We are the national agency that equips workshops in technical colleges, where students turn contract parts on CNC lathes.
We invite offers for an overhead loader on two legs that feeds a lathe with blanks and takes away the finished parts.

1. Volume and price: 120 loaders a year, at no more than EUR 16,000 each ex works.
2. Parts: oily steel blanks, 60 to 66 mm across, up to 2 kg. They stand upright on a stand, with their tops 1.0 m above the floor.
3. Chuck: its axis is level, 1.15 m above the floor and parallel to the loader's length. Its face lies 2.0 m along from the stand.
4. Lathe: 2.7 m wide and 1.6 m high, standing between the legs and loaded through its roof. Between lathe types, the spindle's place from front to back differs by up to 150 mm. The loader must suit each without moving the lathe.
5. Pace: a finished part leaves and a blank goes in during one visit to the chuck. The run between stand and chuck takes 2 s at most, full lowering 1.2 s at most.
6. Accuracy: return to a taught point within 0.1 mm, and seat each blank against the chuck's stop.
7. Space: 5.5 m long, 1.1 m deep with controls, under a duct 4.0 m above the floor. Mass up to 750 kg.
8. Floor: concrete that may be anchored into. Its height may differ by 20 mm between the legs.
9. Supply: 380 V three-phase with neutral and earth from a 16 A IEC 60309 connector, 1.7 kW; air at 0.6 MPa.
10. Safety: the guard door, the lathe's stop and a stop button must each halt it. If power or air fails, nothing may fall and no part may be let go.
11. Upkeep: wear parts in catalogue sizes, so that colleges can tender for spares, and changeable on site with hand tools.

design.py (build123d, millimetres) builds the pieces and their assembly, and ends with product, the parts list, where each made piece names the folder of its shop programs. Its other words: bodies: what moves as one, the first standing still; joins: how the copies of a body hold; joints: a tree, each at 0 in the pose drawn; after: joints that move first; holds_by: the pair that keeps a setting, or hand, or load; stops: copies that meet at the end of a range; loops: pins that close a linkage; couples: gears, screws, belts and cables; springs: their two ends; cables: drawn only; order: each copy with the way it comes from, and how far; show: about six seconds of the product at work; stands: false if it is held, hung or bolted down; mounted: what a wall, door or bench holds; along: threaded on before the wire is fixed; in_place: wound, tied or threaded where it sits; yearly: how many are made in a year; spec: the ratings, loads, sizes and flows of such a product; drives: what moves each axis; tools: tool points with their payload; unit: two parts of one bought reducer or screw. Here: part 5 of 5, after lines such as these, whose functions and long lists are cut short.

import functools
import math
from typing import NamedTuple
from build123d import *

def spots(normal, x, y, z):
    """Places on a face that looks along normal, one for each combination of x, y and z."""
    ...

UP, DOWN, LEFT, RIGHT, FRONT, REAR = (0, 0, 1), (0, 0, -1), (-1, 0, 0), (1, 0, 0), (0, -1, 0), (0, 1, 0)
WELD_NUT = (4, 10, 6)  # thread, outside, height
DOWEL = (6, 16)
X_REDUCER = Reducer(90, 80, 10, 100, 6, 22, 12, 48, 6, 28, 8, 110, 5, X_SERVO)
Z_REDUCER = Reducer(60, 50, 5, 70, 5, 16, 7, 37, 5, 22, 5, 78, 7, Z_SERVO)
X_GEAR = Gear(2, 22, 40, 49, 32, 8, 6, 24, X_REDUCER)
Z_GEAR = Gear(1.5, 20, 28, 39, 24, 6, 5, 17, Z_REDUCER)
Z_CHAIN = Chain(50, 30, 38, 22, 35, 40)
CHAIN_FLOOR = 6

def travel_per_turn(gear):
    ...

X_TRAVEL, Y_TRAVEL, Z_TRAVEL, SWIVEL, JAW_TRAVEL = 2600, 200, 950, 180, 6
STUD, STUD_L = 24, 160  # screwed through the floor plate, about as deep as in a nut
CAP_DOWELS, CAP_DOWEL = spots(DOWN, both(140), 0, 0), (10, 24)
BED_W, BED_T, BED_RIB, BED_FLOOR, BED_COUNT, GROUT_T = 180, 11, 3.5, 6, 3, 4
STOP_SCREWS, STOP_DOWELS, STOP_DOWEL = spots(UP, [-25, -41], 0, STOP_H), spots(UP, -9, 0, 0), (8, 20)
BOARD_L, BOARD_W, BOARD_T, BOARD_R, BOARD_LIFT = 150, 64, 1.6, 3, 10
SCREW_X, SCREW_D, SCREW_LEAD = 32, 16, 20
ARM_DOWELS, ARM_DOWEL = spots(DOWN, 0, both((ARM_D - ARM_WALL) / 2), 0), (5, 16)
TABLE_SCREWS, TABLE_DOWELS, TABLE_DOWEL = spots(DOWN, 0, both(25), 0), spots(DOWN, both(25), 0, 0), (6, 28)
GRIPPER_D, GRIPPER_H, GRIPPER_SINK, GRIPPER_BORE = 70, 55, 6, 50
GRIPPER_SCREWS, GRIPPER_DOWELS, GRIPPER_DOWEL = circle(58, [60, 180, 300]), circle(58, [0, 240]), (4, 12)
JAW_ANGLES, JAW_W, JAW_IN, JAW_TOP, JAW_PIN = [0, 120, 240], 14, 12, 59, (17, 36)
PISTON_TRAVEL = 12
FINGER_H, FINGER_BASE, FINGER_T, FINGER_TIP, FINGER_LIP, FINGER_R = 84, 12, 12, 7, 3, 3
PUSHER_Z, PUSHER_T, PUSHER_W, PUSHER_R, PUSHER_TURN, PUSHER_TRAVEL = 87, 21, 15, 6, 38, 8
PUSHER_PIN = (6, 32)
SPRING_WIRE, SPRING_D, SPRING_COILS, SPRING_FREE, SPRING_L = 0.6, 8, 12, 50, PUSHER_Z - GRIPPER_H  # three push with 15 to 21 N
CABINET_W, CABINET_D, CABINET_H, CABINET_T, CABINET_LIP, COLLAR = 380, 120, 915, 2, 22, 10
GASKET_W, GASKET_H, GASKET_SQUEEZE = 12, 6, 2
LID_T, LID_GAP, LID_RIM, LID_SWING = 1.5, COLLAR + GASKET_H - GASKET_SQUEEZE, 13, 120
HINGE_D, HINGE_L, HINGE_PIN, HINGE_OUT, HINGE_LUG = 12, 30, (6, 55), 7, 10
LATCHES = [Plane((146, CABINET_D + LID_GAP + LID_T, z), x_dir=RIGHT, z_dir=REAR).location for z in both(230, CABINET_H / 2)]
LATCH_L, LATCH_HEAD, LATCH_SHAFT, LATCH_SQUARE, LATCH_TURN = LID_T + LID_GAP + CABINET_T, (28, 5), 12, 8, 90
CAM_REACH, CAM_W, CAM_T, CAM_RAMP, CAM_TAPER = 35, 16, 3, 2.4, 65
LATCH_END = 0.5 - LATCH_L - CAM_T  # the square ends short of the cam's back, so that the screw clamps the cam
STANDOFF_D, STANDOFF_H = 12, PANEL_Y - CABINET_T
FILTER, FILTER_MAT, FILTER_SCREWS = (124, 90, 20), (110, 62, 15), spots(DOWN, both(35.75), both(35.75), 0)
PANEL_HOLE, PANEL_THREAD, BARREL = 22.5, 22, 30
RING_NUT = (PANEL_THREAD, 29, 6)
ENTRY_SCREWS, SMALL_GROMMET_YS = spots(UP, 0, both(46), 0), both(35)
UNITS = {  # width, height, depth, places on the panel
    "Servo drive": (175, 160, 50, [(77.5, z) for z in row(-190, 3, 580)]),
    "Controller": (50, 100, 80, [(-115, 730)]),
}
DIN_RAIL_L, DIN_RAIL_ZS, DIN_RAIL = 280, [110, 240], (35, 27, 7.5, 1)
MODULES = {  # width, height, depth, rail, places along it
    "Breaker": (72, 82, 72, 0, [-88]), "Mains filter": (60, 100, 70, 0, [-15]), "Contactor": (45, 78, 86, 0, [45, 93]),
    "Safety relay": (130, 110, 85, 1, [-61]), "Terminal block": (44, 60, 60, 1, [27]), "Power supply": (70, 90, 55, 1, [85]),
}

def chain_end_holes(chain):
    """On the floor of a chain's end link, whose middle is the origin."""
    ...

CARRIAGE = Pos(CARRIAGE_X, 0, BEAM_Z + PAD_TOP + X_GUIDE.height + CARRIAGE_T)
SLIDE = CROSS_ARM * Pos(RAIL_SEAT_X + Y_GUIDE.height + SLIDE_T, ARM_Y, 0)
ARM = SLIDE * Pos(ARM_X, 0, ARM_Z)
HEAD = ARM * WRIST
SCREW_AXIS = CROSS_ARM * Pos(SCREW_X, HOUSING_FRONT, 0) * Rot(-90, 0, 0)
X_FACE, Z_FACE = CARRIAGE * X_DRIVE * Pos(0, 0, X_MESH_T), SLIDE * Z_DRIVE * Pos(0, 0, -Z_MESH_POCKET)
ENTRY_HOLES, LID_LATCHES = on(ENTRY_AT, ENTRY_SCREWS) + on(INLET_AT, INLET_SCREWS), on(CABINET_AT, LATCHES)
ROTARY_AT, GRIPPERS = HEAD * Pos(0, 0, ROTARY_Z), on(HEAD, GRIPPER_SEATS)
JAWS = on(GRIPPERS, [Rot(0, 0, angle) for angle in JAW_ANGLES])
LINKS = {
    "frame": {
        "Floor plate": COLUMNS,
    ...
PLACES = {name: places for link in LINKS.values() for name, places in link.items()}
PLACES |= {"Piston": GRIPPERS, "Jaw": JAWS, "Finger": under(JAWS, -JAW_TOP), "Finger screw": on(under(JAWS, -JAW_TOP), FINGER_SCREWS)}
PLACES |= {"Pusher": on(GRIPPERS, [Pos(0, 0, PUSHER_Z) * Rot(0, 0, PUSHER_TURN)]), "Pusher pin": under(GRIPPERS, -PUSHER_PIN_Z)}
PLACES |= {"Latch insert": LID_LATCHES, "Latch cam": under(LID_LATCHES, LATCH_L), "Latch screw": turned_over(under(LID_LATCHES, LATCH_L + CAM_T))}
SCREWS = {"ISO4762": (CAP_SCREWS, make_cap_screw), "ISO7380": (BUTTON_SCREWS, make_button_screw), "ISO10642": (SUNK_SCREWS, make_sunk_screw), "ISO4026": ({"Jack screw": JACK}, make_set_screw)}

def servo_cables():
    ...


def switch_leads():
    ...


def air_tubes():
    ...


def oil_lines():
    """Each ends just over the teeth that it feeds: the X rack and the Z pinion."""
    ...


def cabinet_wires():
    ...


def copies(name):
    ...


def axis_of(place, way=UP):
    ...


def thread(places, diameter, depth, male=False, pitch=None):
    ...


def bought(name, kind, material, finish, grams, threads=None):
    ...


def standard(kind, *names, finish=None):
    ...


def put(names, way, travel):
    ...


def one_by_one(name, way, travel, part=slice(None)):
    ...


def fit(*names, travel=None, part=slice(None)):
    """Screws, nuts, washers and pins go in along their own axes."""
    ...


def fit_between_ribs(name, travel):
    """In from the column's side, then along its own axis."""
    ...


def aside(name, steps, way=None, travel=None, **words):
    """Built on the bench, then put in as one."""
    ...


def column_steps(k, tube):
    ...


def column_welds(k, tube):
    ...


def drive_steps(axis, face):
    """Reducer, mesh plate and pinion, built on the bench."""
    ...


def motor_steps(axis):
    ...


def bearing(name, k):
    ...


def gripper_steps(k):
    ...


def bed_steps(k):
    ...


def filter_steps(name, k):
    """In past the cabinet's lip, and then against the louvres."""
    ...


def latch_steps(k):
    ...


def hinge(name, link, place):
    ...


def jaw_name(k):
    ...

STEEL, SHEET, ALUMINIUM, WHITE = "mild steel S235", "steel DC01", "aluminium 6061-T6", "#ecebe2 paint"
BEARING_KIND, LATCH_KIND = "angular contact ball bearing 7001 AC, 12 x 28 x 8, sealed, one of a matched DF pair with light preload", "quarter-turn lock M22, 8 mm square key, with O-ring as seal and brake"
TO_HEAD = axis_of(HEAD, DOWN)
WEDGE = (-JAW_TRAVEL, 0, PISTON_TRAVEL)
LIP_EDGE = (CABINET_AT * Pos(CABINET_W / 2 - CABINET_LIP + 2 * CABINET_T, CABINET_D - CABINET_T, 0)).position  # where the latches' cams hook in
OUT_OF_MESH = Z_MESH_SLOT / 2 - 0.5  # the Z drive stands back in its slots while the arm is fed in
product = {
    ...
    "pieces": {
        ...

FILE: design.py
        **bought("Dump valve", "two-channel safety exhaust valve G1/4 with soft start and position switches, coils 24 V 2 W", "aluminium", "grey plastic", 650),
        **bought("Oiler", "self-powered automatic oiler 60 ml with two metered outlets", "PC", "#3a2a12 plastic", 200),
        **bought("Grout", "epoxy chocking compound, poured", "resin", "grey plastic", 3500),
        **bought("Servo drive", "servo drive 220 V 750 W, 14 A peak, with two-channel STO, dynamic brake, braking resistor and side lugs", "PC-ABS V0", "dark grey plastic", 1400),
        **bought("Controller", "three-axis bus motion controller 24 V 10 W", "PC-ABS V0", "light grey plastic", 500),
        **bought("Power supply", "power supply 220 V to 24 V 100 W, with rail clip", "PC-ABS V0", "dark grey plastic", 280),
        **bought("Mains filter", "three-phase mains filter 380 V 10 A, with rail clip", "steel", "zinc steel", 500),
        **bought("Breaker", "four-pole circuit breaker 380 V 10 A, with rail clip", "PA6-GF30 V0", "white plastic", 450),
        **bought("Contactor", "contactor 380 V 12 A, 24 V coil, with one mirror and one make contact and rail clip", "PA6-GF30 V0", "dark grey plastic", 400),
        **bought("Safety relay", "configurable two-channel safety relay 24 V, 20 inputs, 8 outputs, instant or delayed, with rail clip", "PA6 V0", "yellow plastic", 430),
        **bought("Terminal block", "terminal block, 8 double-deck ways, with 24 V fuses, earth terminals and rail clip", "PA6 V0", "grey plastic", 120),
        **bought("DIN rail", f"DIN rail 35 x 7.5 x {DIN_RAIL_L}", "steel", "zinc steel", 95),
        **bought("Fan", "filter fan 80 x 25, 24 V 2 W, IP54, with brass M4 inserts", "PBT-GF30", "black plastic", 160, thread(FILTER_SCREWS, 4, FILTER_MAT[2])),
        **bought("Outlet filter", "outlet filter frame, IP54, with brass M4 inserts", "PBT-GF30", "black plastic", 75, thread(FILTER_SCREWS, 4, FILTER_MAT[2])),

        **bought("Filter mat", "filter mat G3, {} x {} x {}".format(*FILTER_MAT), "felt", "white plastic", 3),
        **bought("Gasket", f"self-adhesive EPDM foam gasket {GASKET_W} x {GASKET_H}", "foam", "black rubber", 25),
        **bought("Cabinet hinge", "weld-on hinge knuckle, frame half", STEEL, WHITE, 35), **bought("Lid hinge", f"weld-on hinge knuckle, door half with {LID_SWING} degree stop", STEEL, WHITE, 45),
        **bought("Hinge pin", "grooved hinge pin {} x {} with head".format(*HINGE_PIN), "steel", "zinc steel", 13),
        **bought("Latch body", LATCH_KIND, "zinc", "chrome", 30, thread([Pos()], PANEL_THREAD, LATCH_L, True, 1)),
        **bought("Latch insert", LATCH_KIND, "zinc", "chrome", 14, thread(spots(DOWN, 0, 0, LATCH_END), 5, 10)),
        **bought("Latch cam", f"bevelled cam {CAM_REACH} for a quarter-turn lock", "steel", "zinc steel", 12),
        **bought("Stop button", "emergency stop button 22 mm with two break contacts", "PA6", "red plastic", 50, thread([Pos()], PANEL_THREAD, BARREL, True, 1)),
        **bought("Mode switch", "key switch 22 mm, automatic or teach, with two contacts", "PA6", "black plastic", 50, thread([Pos()], PANEL_THREAD, BARREL, True, 1)),
        **bought("Reset button", "push button 22 mm with one make contact", "PA6", "blue plastic", 25, thread([Pos()], PANEL_THREAD, BARREL, True, 1)),
        **bought("Signal socket", "round signal connector 22 mm, nineteen pins, 24 V", "PA6", "black plastic", 25, thread([Pos()], PANEL_THREAD, BARREL, True, 1)),
        **{k: v for name in ("Ring nut", "Latch nut") for k, v in bought(name, "ring nut M22x1", "PA6", "black plastic", 2, thread([Pos(0, 0, RING_NUT[2])], PANEL_THREAD, RING_NUT[2], pitch=1)).items()},
        **bought("Main switch", "rotary main switch handle 22 mm", "PA6", "red plastic", 30, thread([Pos()], PANEL_THREAD, CABINET_T + 8, True, 1)),
        **bought("Contact block", "contact block 380 V 16 A with ring nut", "PA6 V0", "black plastic", 60, thread([Pos(0, 0, -CABINET_T)], PANEL_THREAD, 10, pitch=1)),
        **bought("Cable entry", "cable entry frame with nine clamping grommets", "PA6", "black plastic", 40),
        **bought("Cable clamp", "cable clamp with rubber lining and brass M5 inserts", "PA6", "black plastic", 25, thread(chain_end_holes(Z_CHAIN), 5, CHAIN_FLOOR)),
        **bought("Mains inlet", "mains inlet connector IEC 60309, 3P+N+E, 380 V 16 A, 6h", "PA6-GF30 V0", "red plastic", 150),
        **{k: v for name in ("Earth lug", "Lid earth lug") for k, v in bought(name, "ring cable lug M4 for the earth wire", "copper", "zinc steel", 1).items()},
        **{k: v for name in ("Earth lock washer", "Lid earth washer") for k, v in bought(name, "toothed lock washer M4, DIN 6798", "spring steel", "zinc steel", 0.2).items()},
        **bought("Board spacer", "hexagon spacer M3 x 10, male and female", "brass", "brass", 2, thread([Pos()], 3, 6, True) + thread([Pos(0, 0, BOARD_LIFT)], 3, 7)),
        **standard(f"ROD M{STUD}x{STUD_L}", "Stud", finish="blackened steel"),
        **standard(f"ISO4032 M{STUD}", "Levelling nut", "Foot nut", finish="blackened steel"),
        **standard(f"ISO7089 M{STUD}", "Levelling washer", "Foot washer", finish="blackened steel"),
        **standard("ISO7089 M12", "Beam washer", finish="blackened steel"), **standard("ISO7089 M8", "X mesh washer"), **standard("ISO7089 M6", "Z mesh washer"),
        **standard("ISO4035 M12x1", "X switch nut", "Y switch nut", "Z switch nut", "Damper nut"),
        **bought("Panel standoff", f"weld nut M5 x {STANDOFF_H}, round, unplated", STEEL, WHITE, 6, thread([Pos(0, 0, STANDOFF_H)], 5, STANDOFF_H)),
        **{k: v for name in ("Entry nut", "Earth nut", "Stay nut") for k, v in bought(name, "weld nut M4 x 6, round, unplated", STEEL, WHITE, 3, thread([Pos(0, 0, WELD_NUT[2])], 4, WELD_NUT[2])).items()},
        **standard("ISO2338 {}x{}".format(*CAP_DOWEL), "Cap dowel"), **standard("ISO2338 {}x{}".format(*DOWEL), "Cross arm dowel", "Rotary dowel", "X datum pin", "Y datum pin", "Z datum pin"),
        **standard("ISO2338 {}x{}".format(*STOP_DOWEL), "Stop dowel"), **standard("ISO2338 {}x{}".format(*ARM_DOWEL), "Arm dowel"), **standard("ISO2338 {}x{}".format(*PUSHER_PIN), "Pusher pin"),
        **standard("ISO2338 {}x{}".format(*TABLE_DOWEL), "Table dowel"), **standard("ISO2338 {}x{}".format(*GRIPPER_DOWEL), "Gripper dowel"),
        **{name: {"bought": f"{kind} M{d}x{length}", **({"finish": "blackened steel"} if kind == "ISO4762" else {})} for kind, (sizes, _) in SCREWS.items() for name, (d, length) in sizes.items()},
    },
    # All cut edges are broken 0.3 before coating: small pieces in the tumbler, large blanks and the tubes' ends with a hand brush
    # Only the fingers' teeth stay sharp: they are ground after tumbling and hardening to about 52 HRC
    "bodies": {
        **{body: [copy for name in link for copy in copies(name)] for body, link in LINKS.items()},
        **{f"grip {'ab'[k]}": [copy] for k, copy in enumerate(copies("Piston"))},
        **{jaw_name(k): [f"Jaw-{k + 1}", f"Finger-{k + 1}", *copies("Finger screw")[2 * k:2 * k + 2]] for k in range(len(JAWS))},
        **{f"pusher {'ab'[k]}": [f"Pusher-{k + 1}", f"Pusher pin-{k + 1}"] for k in range(len(GRIPPERS))},
        **{f"latch {'ab'[k]}": [f"Latch {part}-{k + 1}" for part in ("insert", "cam", "screw")] for k in range(len(LATCHES))},
    },
    "joins": [
        # MIG fillets on the frame, TIG corner seams on the hood and the cabinet, projection welds under the standoffs and weld nuts
        *column_welds(0, "Cabinet column-1"), *column_welds(1, "Column-1"),
        *([copy, "Beam-1", "weld"] for name in ("Beam seat", "Beam end plate", "Stop pad") for copy in copies(name)),
        *(["Grout-1", copy, "glue"] for copy in ["Beam-1", *copies("Guide bed")]),
        ["Hood left end-1", "Hood-1", "weld"], ["Hood right end-1", "Hood-1", "weld"],
        *([copy, "Cabinet-1", "weld"] for name in ("Cabinet end", "Cabinet floor", "Cabinet hinge", "Panel standoff") for copy in copies(name)),
        *([strip, copy, "weld"] for strip, end in zip(copies("Lip strip"), ("Cabinet floor-1", "Cabinet end-1")) for copy in (end, "Cabinet-1")),
        *([copy, "Cabinet lid-1", "weld"] for copy in copies("Lid hinge") + copies("Earth nut")), ["Gasket-1", "Cabinet lid-1", "glue"],
        *([pin, half, "press"] for pin, half in zip(copies("Hinge pin"), copies("Lid hinge"))),
        *([copy, "Cabinet end-1" if k < len(ENTRY_SCREWS) else "Cabinet floor-1", "weld"] for k, copy in enumerate(copies("Entry nut"))),
        *([copy, "Cover stay-1", "weld"] for copy in copies("Stay nut")),
        # Dowels are m6 in reamed H7 holes, and the floating bearing's journal is k5: light drive fits, drawn at one size
        # Beam seats, cross arm, adapter and mount go on their dowels by a round and an oblong hole; rotary cylinder, table and grippers are bought with such a pair
        *([copy, f"Column cap-{k // 2 + 1}", "press"] for k, copy in enumerate(copies("Cap dowel"))),
        *([copy, f"Stop pad-{k + 1}", "press"] for k, copy in enumerate(copies("Stop dowel"))),
        *([copy, "Carriage plate-1", "press"] for copy in copies("Cross arm dowel") + copies("X datum pin")),
        *([copy, "Slide plate-1", "press"] for copy in copies("Y datum pin") + copies("Z datum pin")),
        *([copy, f"Pusher-{k + 1}", "press"] for k, copy in enumerate(copies("Pusher pin"))),
        *([copy, "Arm-1", "press"] for copy in copies("Arm dowel")),
        *([copy, "Wrist adapter-1", "press"] for copy in copies("Rotary dowel")),
        *([copy, "Dog-1", "press"] for copy in copies("Table dowel")),
        *([copy, "Twin mount-1", "press"] for copy in copies("Gripper dowel")),
        *([copy, f"DIN rail-{rail + 1}", "clamp"] for name, (*_, rail, _) in MODULES.items() for copy in copies(name)),
        ["X reducer input-1", "X rotor-1", "clamp"], ["Z reducer input-1", "Z rotor-1", "clamp"], ["Coupling-1", "Y rotor-1", "clamp"], ["Coupling-1", "Ball screw-1", "clamp"],
        ["Floating bearing inner ring-1", "Ball screw-1", "press"],
    ],
    "joints": [
        {"name": "x", "type": "slide", "on": "frame", "moves": "carriage", "at": CARRIAGE.position, "axis": RIGHT, "range": [0, X_TRAVEL]},
        {"name": "y", "type": "slide", "on": "carriage", "moves": "slide", "at": SLIDE.position, "axis": REAR, "range": [0, Y_TRAVEL]},
        {"name": "z", "type": "slide", "on": "slide", "moves": "arm", "at": ARM.position, "axis": UP, "range": [-Z_TRAVEL, 0]},
        {**hinge("swivel", "arm", ROTARY_AT), "range": [0, SWIVEL]},
        hinge("x pinion", "carriage", X_FACE), hinge("x rotor", "carriage", X_FACE), hinge("y screw", "carriage", SCREW_AXIS),
        hinge("z pinion", "slide", Z_FACE), hinge("z rotor", "slide", Z_FACE),
        *({"name": f"grip {'ab'[k]}", "type": "slide", "on": "swivel", "moves": f"grip {'ab'[k]}", "at": place.position, "axis": axis_of(place, DOWN), "range": [0, PISTON_TRAVEL]} for k, place in enumerate(GRIPPERS)),
        *({"name": jaw_name(k), "type": "slide", "on": "swivel", "moves": jaw_name(k), "at": (place * Pos(JAW_PIN[0], 0, GRIPPER_H)).position, "axis": axis_of(place, LEFT), "range": [0, JAW_TRAVEL]} for k, place in enumerate(JAWS)),
        *({"name": f"pusher {'ab'[k]}", "type": "slide", "on": "swivel", "moves": f"pusher {'ab'[k]}", "at": place.position, "axis": axis_of(place, DOWN), "range": [0, PUSHER_TRAVEL]} for k, place in enumerate(PLACES["Pusher"])),
        {**hinge("lid", "frame", PLACES["Lid hinge"][0]), "range": [0, LID_SWING], "after": {"latch a": LATCH_TURN, "latch b": LATCH_TURN}, "holds_by": ["Latch cam-1", "Cabinet-1"]},
        *({**hinge(f"latch {'ab'[k]}", "lid", place), "range": [0, LATCH_TURN], "holds_by": [f"Latch insert-{k + 1}", f"Latch body-{k + 1}"]} for k, place in enumerate(LID_LATCHES)),
    ],
    "springs": [{"copy": copy, "from": ["swivel", place.position], "to": [f"pusher {'ab'[k // 3]}", (place * Pos(0, 0, SPRING_L)).position]} for k, (copy, place) in enumerate(zip(copies("Pusher spring"), PLACES["Pusher spring"]))],
    "loops": [{"type": "slot", "between": [f"grip {'ab'[k // 3]}", jaw_name(k)], "at": (place * Pos(JAW_PIN[0], 0, JAW_PIN[1])).position, "axis": axis_of(place, REAR), "along": axis_of(place, Vector(WEDGE).normalized())} for k, place in enumerate(JAWS)],
    "couples": [
        {"follows": "x pinion", "drive": "x", "ratio": -360 / travel_per_turn(X_GEAR), "between": ["X pinion-1", "X rack-1"]},
        {"follows": "x rotor", "drive": "x pinion", "ratio": X_REDUCER.ratio, "between": ["X reducer input-1", "X reducer output-1"], "unit": True},
        {"follows": "y screw", "drive": "y", "ratio": -360 / SCREW_LEAD, "between": ["Ball screw-1", "Ball nut-1"], "unit": True},
        {"follows": "z pinion", "drive": "z", "ratio": -360 / travel_per_turn(Z_GEAR), "between": ["Z pinion-1", "Z rack-1"]},
        {"follows": "z rotor", "drive": "z pinion", "ratio": Z_REDUCER.ratio, "between": ["Z reducer input-1", "Z reducer output-1"], "unit": True},
    ],
    # Ranges run from buffer to buffer. At each of the six ends a switch sees its flag so early that the drive, 10 ms later and at its peak force,
    # stops from full speed short of the buffer: X (76 kg) in 164 of 170, Y (37 kg) in 54 of 60, Z (23 kg, downward) in 46 of 50.
    # Over a flag the controller allows no more speed than that braking curve. The buffers, good for 1 m/s on X and Z and 0.7 on Y, are the last resort.
    "stops": [
        {"joint": "x", "at": 0, "between": ["Carriage plate-1", "X buffer-1"]}, {"joint": "x", "at": X_TRAVEL, "between": ["Carriage plate-1", "X buffer-2"]},
        {"joint": "y", "at": 0, "between": ["Nut bracket-1", "Y buffer-1"]}, {"joint": "y", "at": Y_TRAVEL, "between": ["Nut bracket-1", "Y buffer-2"]},
        {"joint": "z", "at": -Z_TRAVEL, "between": ["Top plate-1", "Z buffer-1"]}, {"joint": "z", "at": 0, "between": ["Wrist adapter-1", "Z buffer-2"]},
        {"joint": "swivel", "at": 0, "between": ["Dog-1", "Damper-2"]}, {"joint": "swivel", "at": SWIVEL, "between": ["Dog-1", "Damper-1"]},
        *({"joint": f"pusher {'ab'[k]}", "at": 0, "between": [f"Pusher-{k + 1}", f"Pusher screw-{3 * k + 1}"]} for k in range(len(GRIPPERS))),
        *({"joint": f"pusher {'ab'[k]}", "at": PUSHER_TRAVEL, "between": [f"Pusher pin-{k + 1}", f"Gripper-{k + 1}"]} for k in range(len(GRIPPERS))),
        {"joint": "lid", "at": LID_SWING, "between": ["Lid hinge-1", "Cabinet hinge-1"]},
    ],
    "drives": [
        {"joint": "x", "by": ["X motor-1", "X rotor-1"], "rated": 355, "peak": 1060, "speed": 2000},  # 2.39 N m x 5 x 0.95 at a radius of 31.8
        {"joint": "y", "by": ["Y motor-1", "Y rotor-1"], "rated": 355, "peak": 1060, "speed": 1500},  # 1.27 N m x 0.9 on a lead of 20, to 4500 rpm
        {"joint": "z", "by": ["Z motor-1", "Z rotor-1"], "rated": 350, "peak": 1060, "speed": 1500, "brake": True},  # 1.27 N m x 7 x 0.95 at 23.9, to 4200 rpm; the brake holds 470
        {"joint": "swivel", "by": ["Rotary cylinder-1", "Rotary table-1"], "rated": 5.5, "peak": 5.5, "speed": 360},  # at 0.6 MPa
        *({"joint": f"grip {'ab'[k]}", "by": [f"Gripper-{k + 1}", f"Piston-{k + 1}"], "rated": 1000, "peak": 1000, "speed": 120} for k in range(2)),
    ],
    "tools": [{"on": f"Gripper-{k + 1}", "at": (place * Pos(0, 0, JAW_TOP + 0.7 * FINGER_H)).position, "payload_kg": 2} for k, place in enumerate(GRIPPERS)],
    # Mains: 380 V three-phase with neutral and earth, 10 A, from the inlet through main switch, breaker and filter.
    # Earth: from the inlet to the panel, which carries the drives and the earth terminals; from these to the lid and to cabinet and column,
    # each on a lug with its own screw. Each motor, with its reducer and plate, is earthed by the fourth core of its own cable.
    # Drives: 220 V, one phase each behind two contactors in series, 14 A peak. X motor 4.7 A rated, Y and Z 2.8 A: a 7 mm cable each, of 0.75 mm2 cores.
    # Encoders: 5 V 0.2 A from their drives, a 6 mm cable each.
    # 24 V 4 A from the power supply through the terminals: controller, safety relay, fan, and the switches on the junction board.
    # Z brake: 24 V 0.3 A from the terminals through a make contact of each contactor, then the Z drive's brake output and the Z motor's cable.
    # Valves: 24 V 0.2 A from an output of the safety relay, on a core of its own, switched by seven outputs of the controller.
    # Junction board: both 24 V rails, the seven outputs and ten inputs, in the 8 mm signal cable of 20 x 0.14 mm2. It feeds the four valves
    # (3 mm leads) and the switches (4 mm leads): both ends of X, Y, Z and the swivel, and each gripper.
    # Into the safety relay, on two channels each: stop button, guard door (lowest socket), the lathe's stop, the pendant's stop and enabling switch, and
    # the mode switch, which in teach puts the enabling switch in the door's place and limits the speed to 250 mm/s. It rearms only by the reset button,
    # and only if both contactors' mirror contacts and the dump valve's switches have closed.
    # A stop at once cuts the valves' 24 V, vents the air through the dump valve, and signals the controller, which brakes all axes within 0.16 s.
    # After 0.25 s it takes STO from each drive and drops both contactors, and with them the Z brake's 24 V. If the mains fails, the drives brake dynamically.
    # The lathe's handshake and the teach pendant's data reach the controller from the upper two sockets, the pressure switch by a 4 mm lead.
    # Air: 0.6 MPa from the regulator through the dump valve and an 8 mm hose to the valves; 4 mm tubes to the grippers, the swivel and the nozzle.
    # Without current no valve moves anything: the swivel's centres and shuts both lines, and each gripper's stays as it is, its check valves holding the part.
    # Oil: a metered 4 mm line each to the X rack and the Z pinion. The ball blocks and the ball nut have grease nipples.
    "cables": [*servo_cables(), *switch_leads(), *air_tubes(), *oil_lines(), *cabinet_wires()],
    # Studs and the screws of all that moves are set with threadlocker
    # The beds are jacked into line against a straightedge before they are grouted. The tongue's spacer is ground to the gap measured with the slide
    # at the fixed bearings; the nose plate is tightened last, with the slide at the front, so that its bearing finds the screw's line.
    "order": [
        *put("Floor plate", UP, 50), *fit("Stud", travel=40), *fit("Levelling nut", "Levelling washer", travel=170),
        *column_steps(0, "Cabinet column-1"), *column_steps(1, "Column-1"), *fit_between_ribs("Foot washer", 60), *fit_between_ribs("Foot nut", 60), *fit("Cap dowel"),
        *aside("beam", [
            *put("Beam", UP, 50), *put("Beam seat", DOWN, 30), *put(["Beam end plate-1"], LEFT, 30), *put(["Beam end plate-2"], RIGHT, 30),
            *put("Stop pad", UP, 30),
        ], UP, 60),
        *fit_between_ribs("Beam washer", -30), *fit_between_ribs("Beam bolt", -35), *put("End cap", RIGHT, 80), *fit("End cap screw"),
        *(step for k in range(BED_COUNT) for step in bed_steps(k)), *fit("Bed screw"), {"put": copies("Grout"), "in_place": "poured"},
        *put("X rail", UP, 40), *fit("X rail screw"), *put("X rack", UP, 40), *fit("X rack screw"), *put("X flag", UP, 40), *fit("X flag screw"),
        *put(["Long tray-1", "Short tray-1", "Cable shelf-1"], REAR, 40), *fit("Tray screw", "Cable shelf screw"),
        *put(copies("X block")[2:], LEFT, 480), *put(copies("X block")[:2], LEFT, 140), *fit("Stop dowel"),
        *aside("x stops", [*put(["X stop-1"], UP, 30), *fit("X buffer", part=slice(0, 1))], UP, 60),
        *aside("far stop", [*put(["X stop-2"], UP, 30), *fit("X buffer", part=slice(1, 2))], UP, 60), *fit("X stop screw"),
        *aside("carriage plate", [*put("Carriage plate", UP, 30), *put("X guard", DOWN, 30), *fit("X guard screw", "X datum pin")], UP, 60),
        *fit("X block screw", "Cross arm dowel"), *fit("X switch", travel=70), *fit("X switch nut", travel=30),
        *aside("cross arm", [
            *put("Cross arm", UP, 50), *put("Y rail", RIGHT, 30), *fit("Y rail screw"),
            *put("Chain shelf", LEFT, 30), *fit("Chain shelf screw"),
        ], UP, 40),
        *fit("Cross arm screw", travel=180),
        *aside("y drive", [
            *put("Bearing housing", UP, 50), *put(bearing("Fixed", 2), FRONT, 30), *put(bearing("Fixed", 1), FRONT, 30), *put("Bearing cap", FRONT, 20), *fit("Bearing cap screw"),
            *aside("screw", [
                *put(["Ball screw-1", "Ball nut-1"], UP, 50), *put("Nut bracket", FRONT, 100), *fit("Ball nut screw"), *put(bearing("Floating", 1), FRONT, 20),
                *put("Y flag", LEFT, 20), *fit("Y flag screw"),
            ], FRONT, 70),
            *put("Lock nut", REAR, 80), *put("Coupling", REAR, 60), *motor_steps("Y"),
        ], FRONT, 660),
        *fit("Housing screw"), *put("Y buffer block", RIGHT, 30), *fit("Y buffer block screw"), *fit("Y buffer", part=slice(1, 2)),
        *put(copies("Y block")[2:], FRONT, 230), *put(copies("Y block")[:2], FRONT, 110),
        *fit("Y switch", travel=70), *fit("Y switch nut", travel=30),
        *aside("x drive", drive_steps("X", X_FACE), path=[[0, 2 * X_GEAR.module + 0.4, 0], [0, 0, 90]]), *fit("X mesh washer", "X mesh screw"), *motor_steps("X"),
        *aside("slide", [
            *put("Slide plate", RIGHT, 30), *fit("Y datum pin", "Z datum pin"), *put("Z block", RIGHT, 40), *fit("Z block screw"),
            *put("Z buffer block", RIGHT, 30), *fit("Z buffer block screw", "Z buffer"), *fit("Z switch", travel=70), *fit("Z switch nut"),
        ], RIGHT, 50),
        *fit("Y block screw"), *put("Tongue spacer", FRONT, 80), *fit("Tongue screw"),
        *aside("nose", [*put("Nose plate", FRONT, 30), *fit("Y buffer", part=slice(0, 1))], FRONT, 40), *fit("Nose screw"),
        *aside("z drive", drive_steps("Z", Z_FACE), RIGHT, 140), *fit("Z mesh washer", "Z mesh screw", part=slice(0, 2)),
        *aside("arm", [
            *put("Arm", UP, 50), *fit("Arm dowel"), *put("Z rail", LEFT, 30), *fit("Z rail screw"), *put("Z rack", FRONT, 30), *fit("Z rack screw", travel=70),
            *put("Z flag", REAR, 20), *fit("Z flag screw"), *put("Arm chain bracket", RIGHT, 30), *fit("Arm bracket screw"),
            *aside("adapter", [*put("Wrist adapter", DOWN, 30), *fit("Rotary dowel")], DOWN, 30), *fit("Adapter screw", travel=130), *fit("Air nozzle"),
            *put(["Rotary cylinder-1", "Rotary table-1"], TO_HEAD, 30), *fit("Rotary screw"),
            *put("Damper plate", axis_of(HEAD, RIGHT), 20), *fit("Damper plate screw"), *aside("dog", [*put("Dog", TO_HEAD, 30), *fit("Table dowel", travel=40)], TO_HEAD, 30),
            *fit("Damper", "Damper nut", travel=60), *aside("mount", [*put("Twin mount", TO_HEAD, 30), *fit("Gripper dowel")], TO_HEAD, 30),
            *fit("Table screw"), *gripper_steps(0), *gripper_steps(1),
        ], DOWN, 1400, aside={copy: [0, -OUT_OF_MESH, 0] for step in drive_steps("Z", Z_FACE) for copy in step["put"]}),
        *put("Top plate", UP, 30), *fit("Top plate screw"), *fit("Z mesh washer", "Z mesh screw", part=slice(2, 4)), *motor_steps("Z"),
        *put("Z guard", FRONT, 100), *fit("Z guard screw"),
        *aside("stay", [*put("Cover stay", UP, 30), *put("Stay nut", REAR, 70)], RIGHT, 60), *fit("Stay screw"),
        *put("Z chain bracket", RIGHT, 30), *fit("Z bracket screw"), *put(["Z chain-1", "Z chain end-1"], RIGHT, 80), *fit("Z chain screw", "Z chain end screw"),
        *put("Cable clamp", RIGHT, 120), *fit("Cable clamp screw"),
        *put("Y chain bracket", UP, 30), *fit("Y bracket screw"), *put(["Y chain-1", "Y chain end-1"], LEFT, 90), *fit("Y chain screw", "Y chain end screw"),
        *put("X chain bracket", UP, 40), *fit("X bracket screw"), *put(["X chain-1", "X chain end-1"], UP, 400), *fit("X chain screw", "X chain end screw"),
        *put("Valve manifold", UP, 40), *fit("Manifold screw"), *put("Oiler", UP, 40), *fit("Oiler screw"),
        *fit("Board spacer"), *put("Junction board", UP, 30), *fit("Board screw"),
        *put(["Regulator-1", "Dump valve-1"], REAR, 40), *fit("Regulator screw", travel=70),
        *aside("cabinet", [
            *put("Cabinet", REAR, 30), *put("Panel standoff", REAR, 130),
            *aside("cabinet floor", [*put("Cabinet floor", UP, 20), *put(copies("Entry nut")[2:], UP, 20)], DOWN, 20),
            *aside("cabinet roof", [*put("Cabinet end", UP, 20), *put(copies("Entry nut")[:2], DOWN, 20)], UP, 20),
            *put("Lip strip", REAR, 20), *put("Cabinet hinge", LEFT, 20),
        ], REAR, 40),
        *fit("Cabinet screw"), *put(["Earth lug-2"], REAR, 130), *put(["Earth lock washer-2"], REAR, 130), *fit("Frame earth screw"),
        *aside("panel", [
            *put("Mounting panel", REAR, 30), *put([copy for name in UNITS for copy in copies(name)], REAR, 30), *fit("Unit screw"),
            *put(["Earth lug-1"], REAR, 20), *fit("Earth lock washer", "Earth screw", part=slice(0, 1)), *put("DIN rail", REAR, 30),
            *(step for name in MODULES for step in one_by_one(name, RIGHT, 300)), *fit("DIN rail screw"),
        ], REAR, 140),
        *fit("Panel screw"), *filter_steps("Fan", 0), *filter_steps("Outlet filter", 1), *fit("Fan screw"),
        {"put": copies("Contact block"), "path": [[24, 0, 0], [0, 90, 0]]}, *fit("Main switch"),
        *fit("Stop button", "Mode switch", "Reset button", "Signal socket", travel=50), {"put": copies("Ring nut"), "path": [[BARREL + 4, 0, 0], [0, 80, 0]]},
        *fit("Cable entry", "Cable entry screw", "Mains inlet", "Inlet screw"),
        *aside("lid", [
            *put("Cabinet lid", REAR, 30), *put("Earth nut", FRONT, 20), *put("Lid hinge", LEFT, 20), *put("Gasket", FRONT, 20), *latch_steps(0), *latch_steps(1),
            *put("Lid earth lug", FRONT, 20), *fit("Lid earth washer", "Lid earth screw"),
        ], turn={"at": LIP_EDGE, "axis": DOWN, "angle": 1.5}, path=[[2 - CAM_W, 0, 0], [0, 40, 0]]),
        *fit("Hinge pin", travel=60),
        *aside("hood", [*put("Hood", UP, 30), *put("Hood left end", LEFT, 20), *put("Hood right end", RIGHT, 20)], UP, 330), *fit("Hood screw"),
        *put("Z cover", FRONT, 120), *fit("Z cover screw"),
    ],
    "show": [
        {"move": {"x": 2400, "y": 100}, "seconds": 1.9},
        {"move": {"z": -900}, "seconds": 1.1},
        {"move": {"grip b": PISTON_TRAVEL}, "seconds": 0.3},
        {"move": {"z": 0}, "seconds": 1.1},
        {"move": {"x": 250, "y": 0}, "seconds": 1.7},
        {"move": {"z": -700}, "seconds": 0.9},
        {"move": {"x": 170}, "seconds": 0.3},
        {"move": {"grip a": PISTON_TRAVEL}, "seconds": 0.2},
        {"move": {"x": 250}, "seconds": 0.3},
        {"move": {"swivel": SWIVEL}, "seconds": 0.8},
        {"move": {"x": 170}, "seconds": 0.3},
        {"move": {"grip b": 0}, "seconds": 0.2},
        {"move": {"x": 250}, "seconds": 0.3},
        {"move": {"z": 0}, "seconds": 0.9},
    ],
    "stands": False,
    "mounted": copies("Floor plate"),  # by six M16 anchors each, set on site and not drawn
    "spec": {"grams": 620000, "volts": 380, "watts": 1700},
}
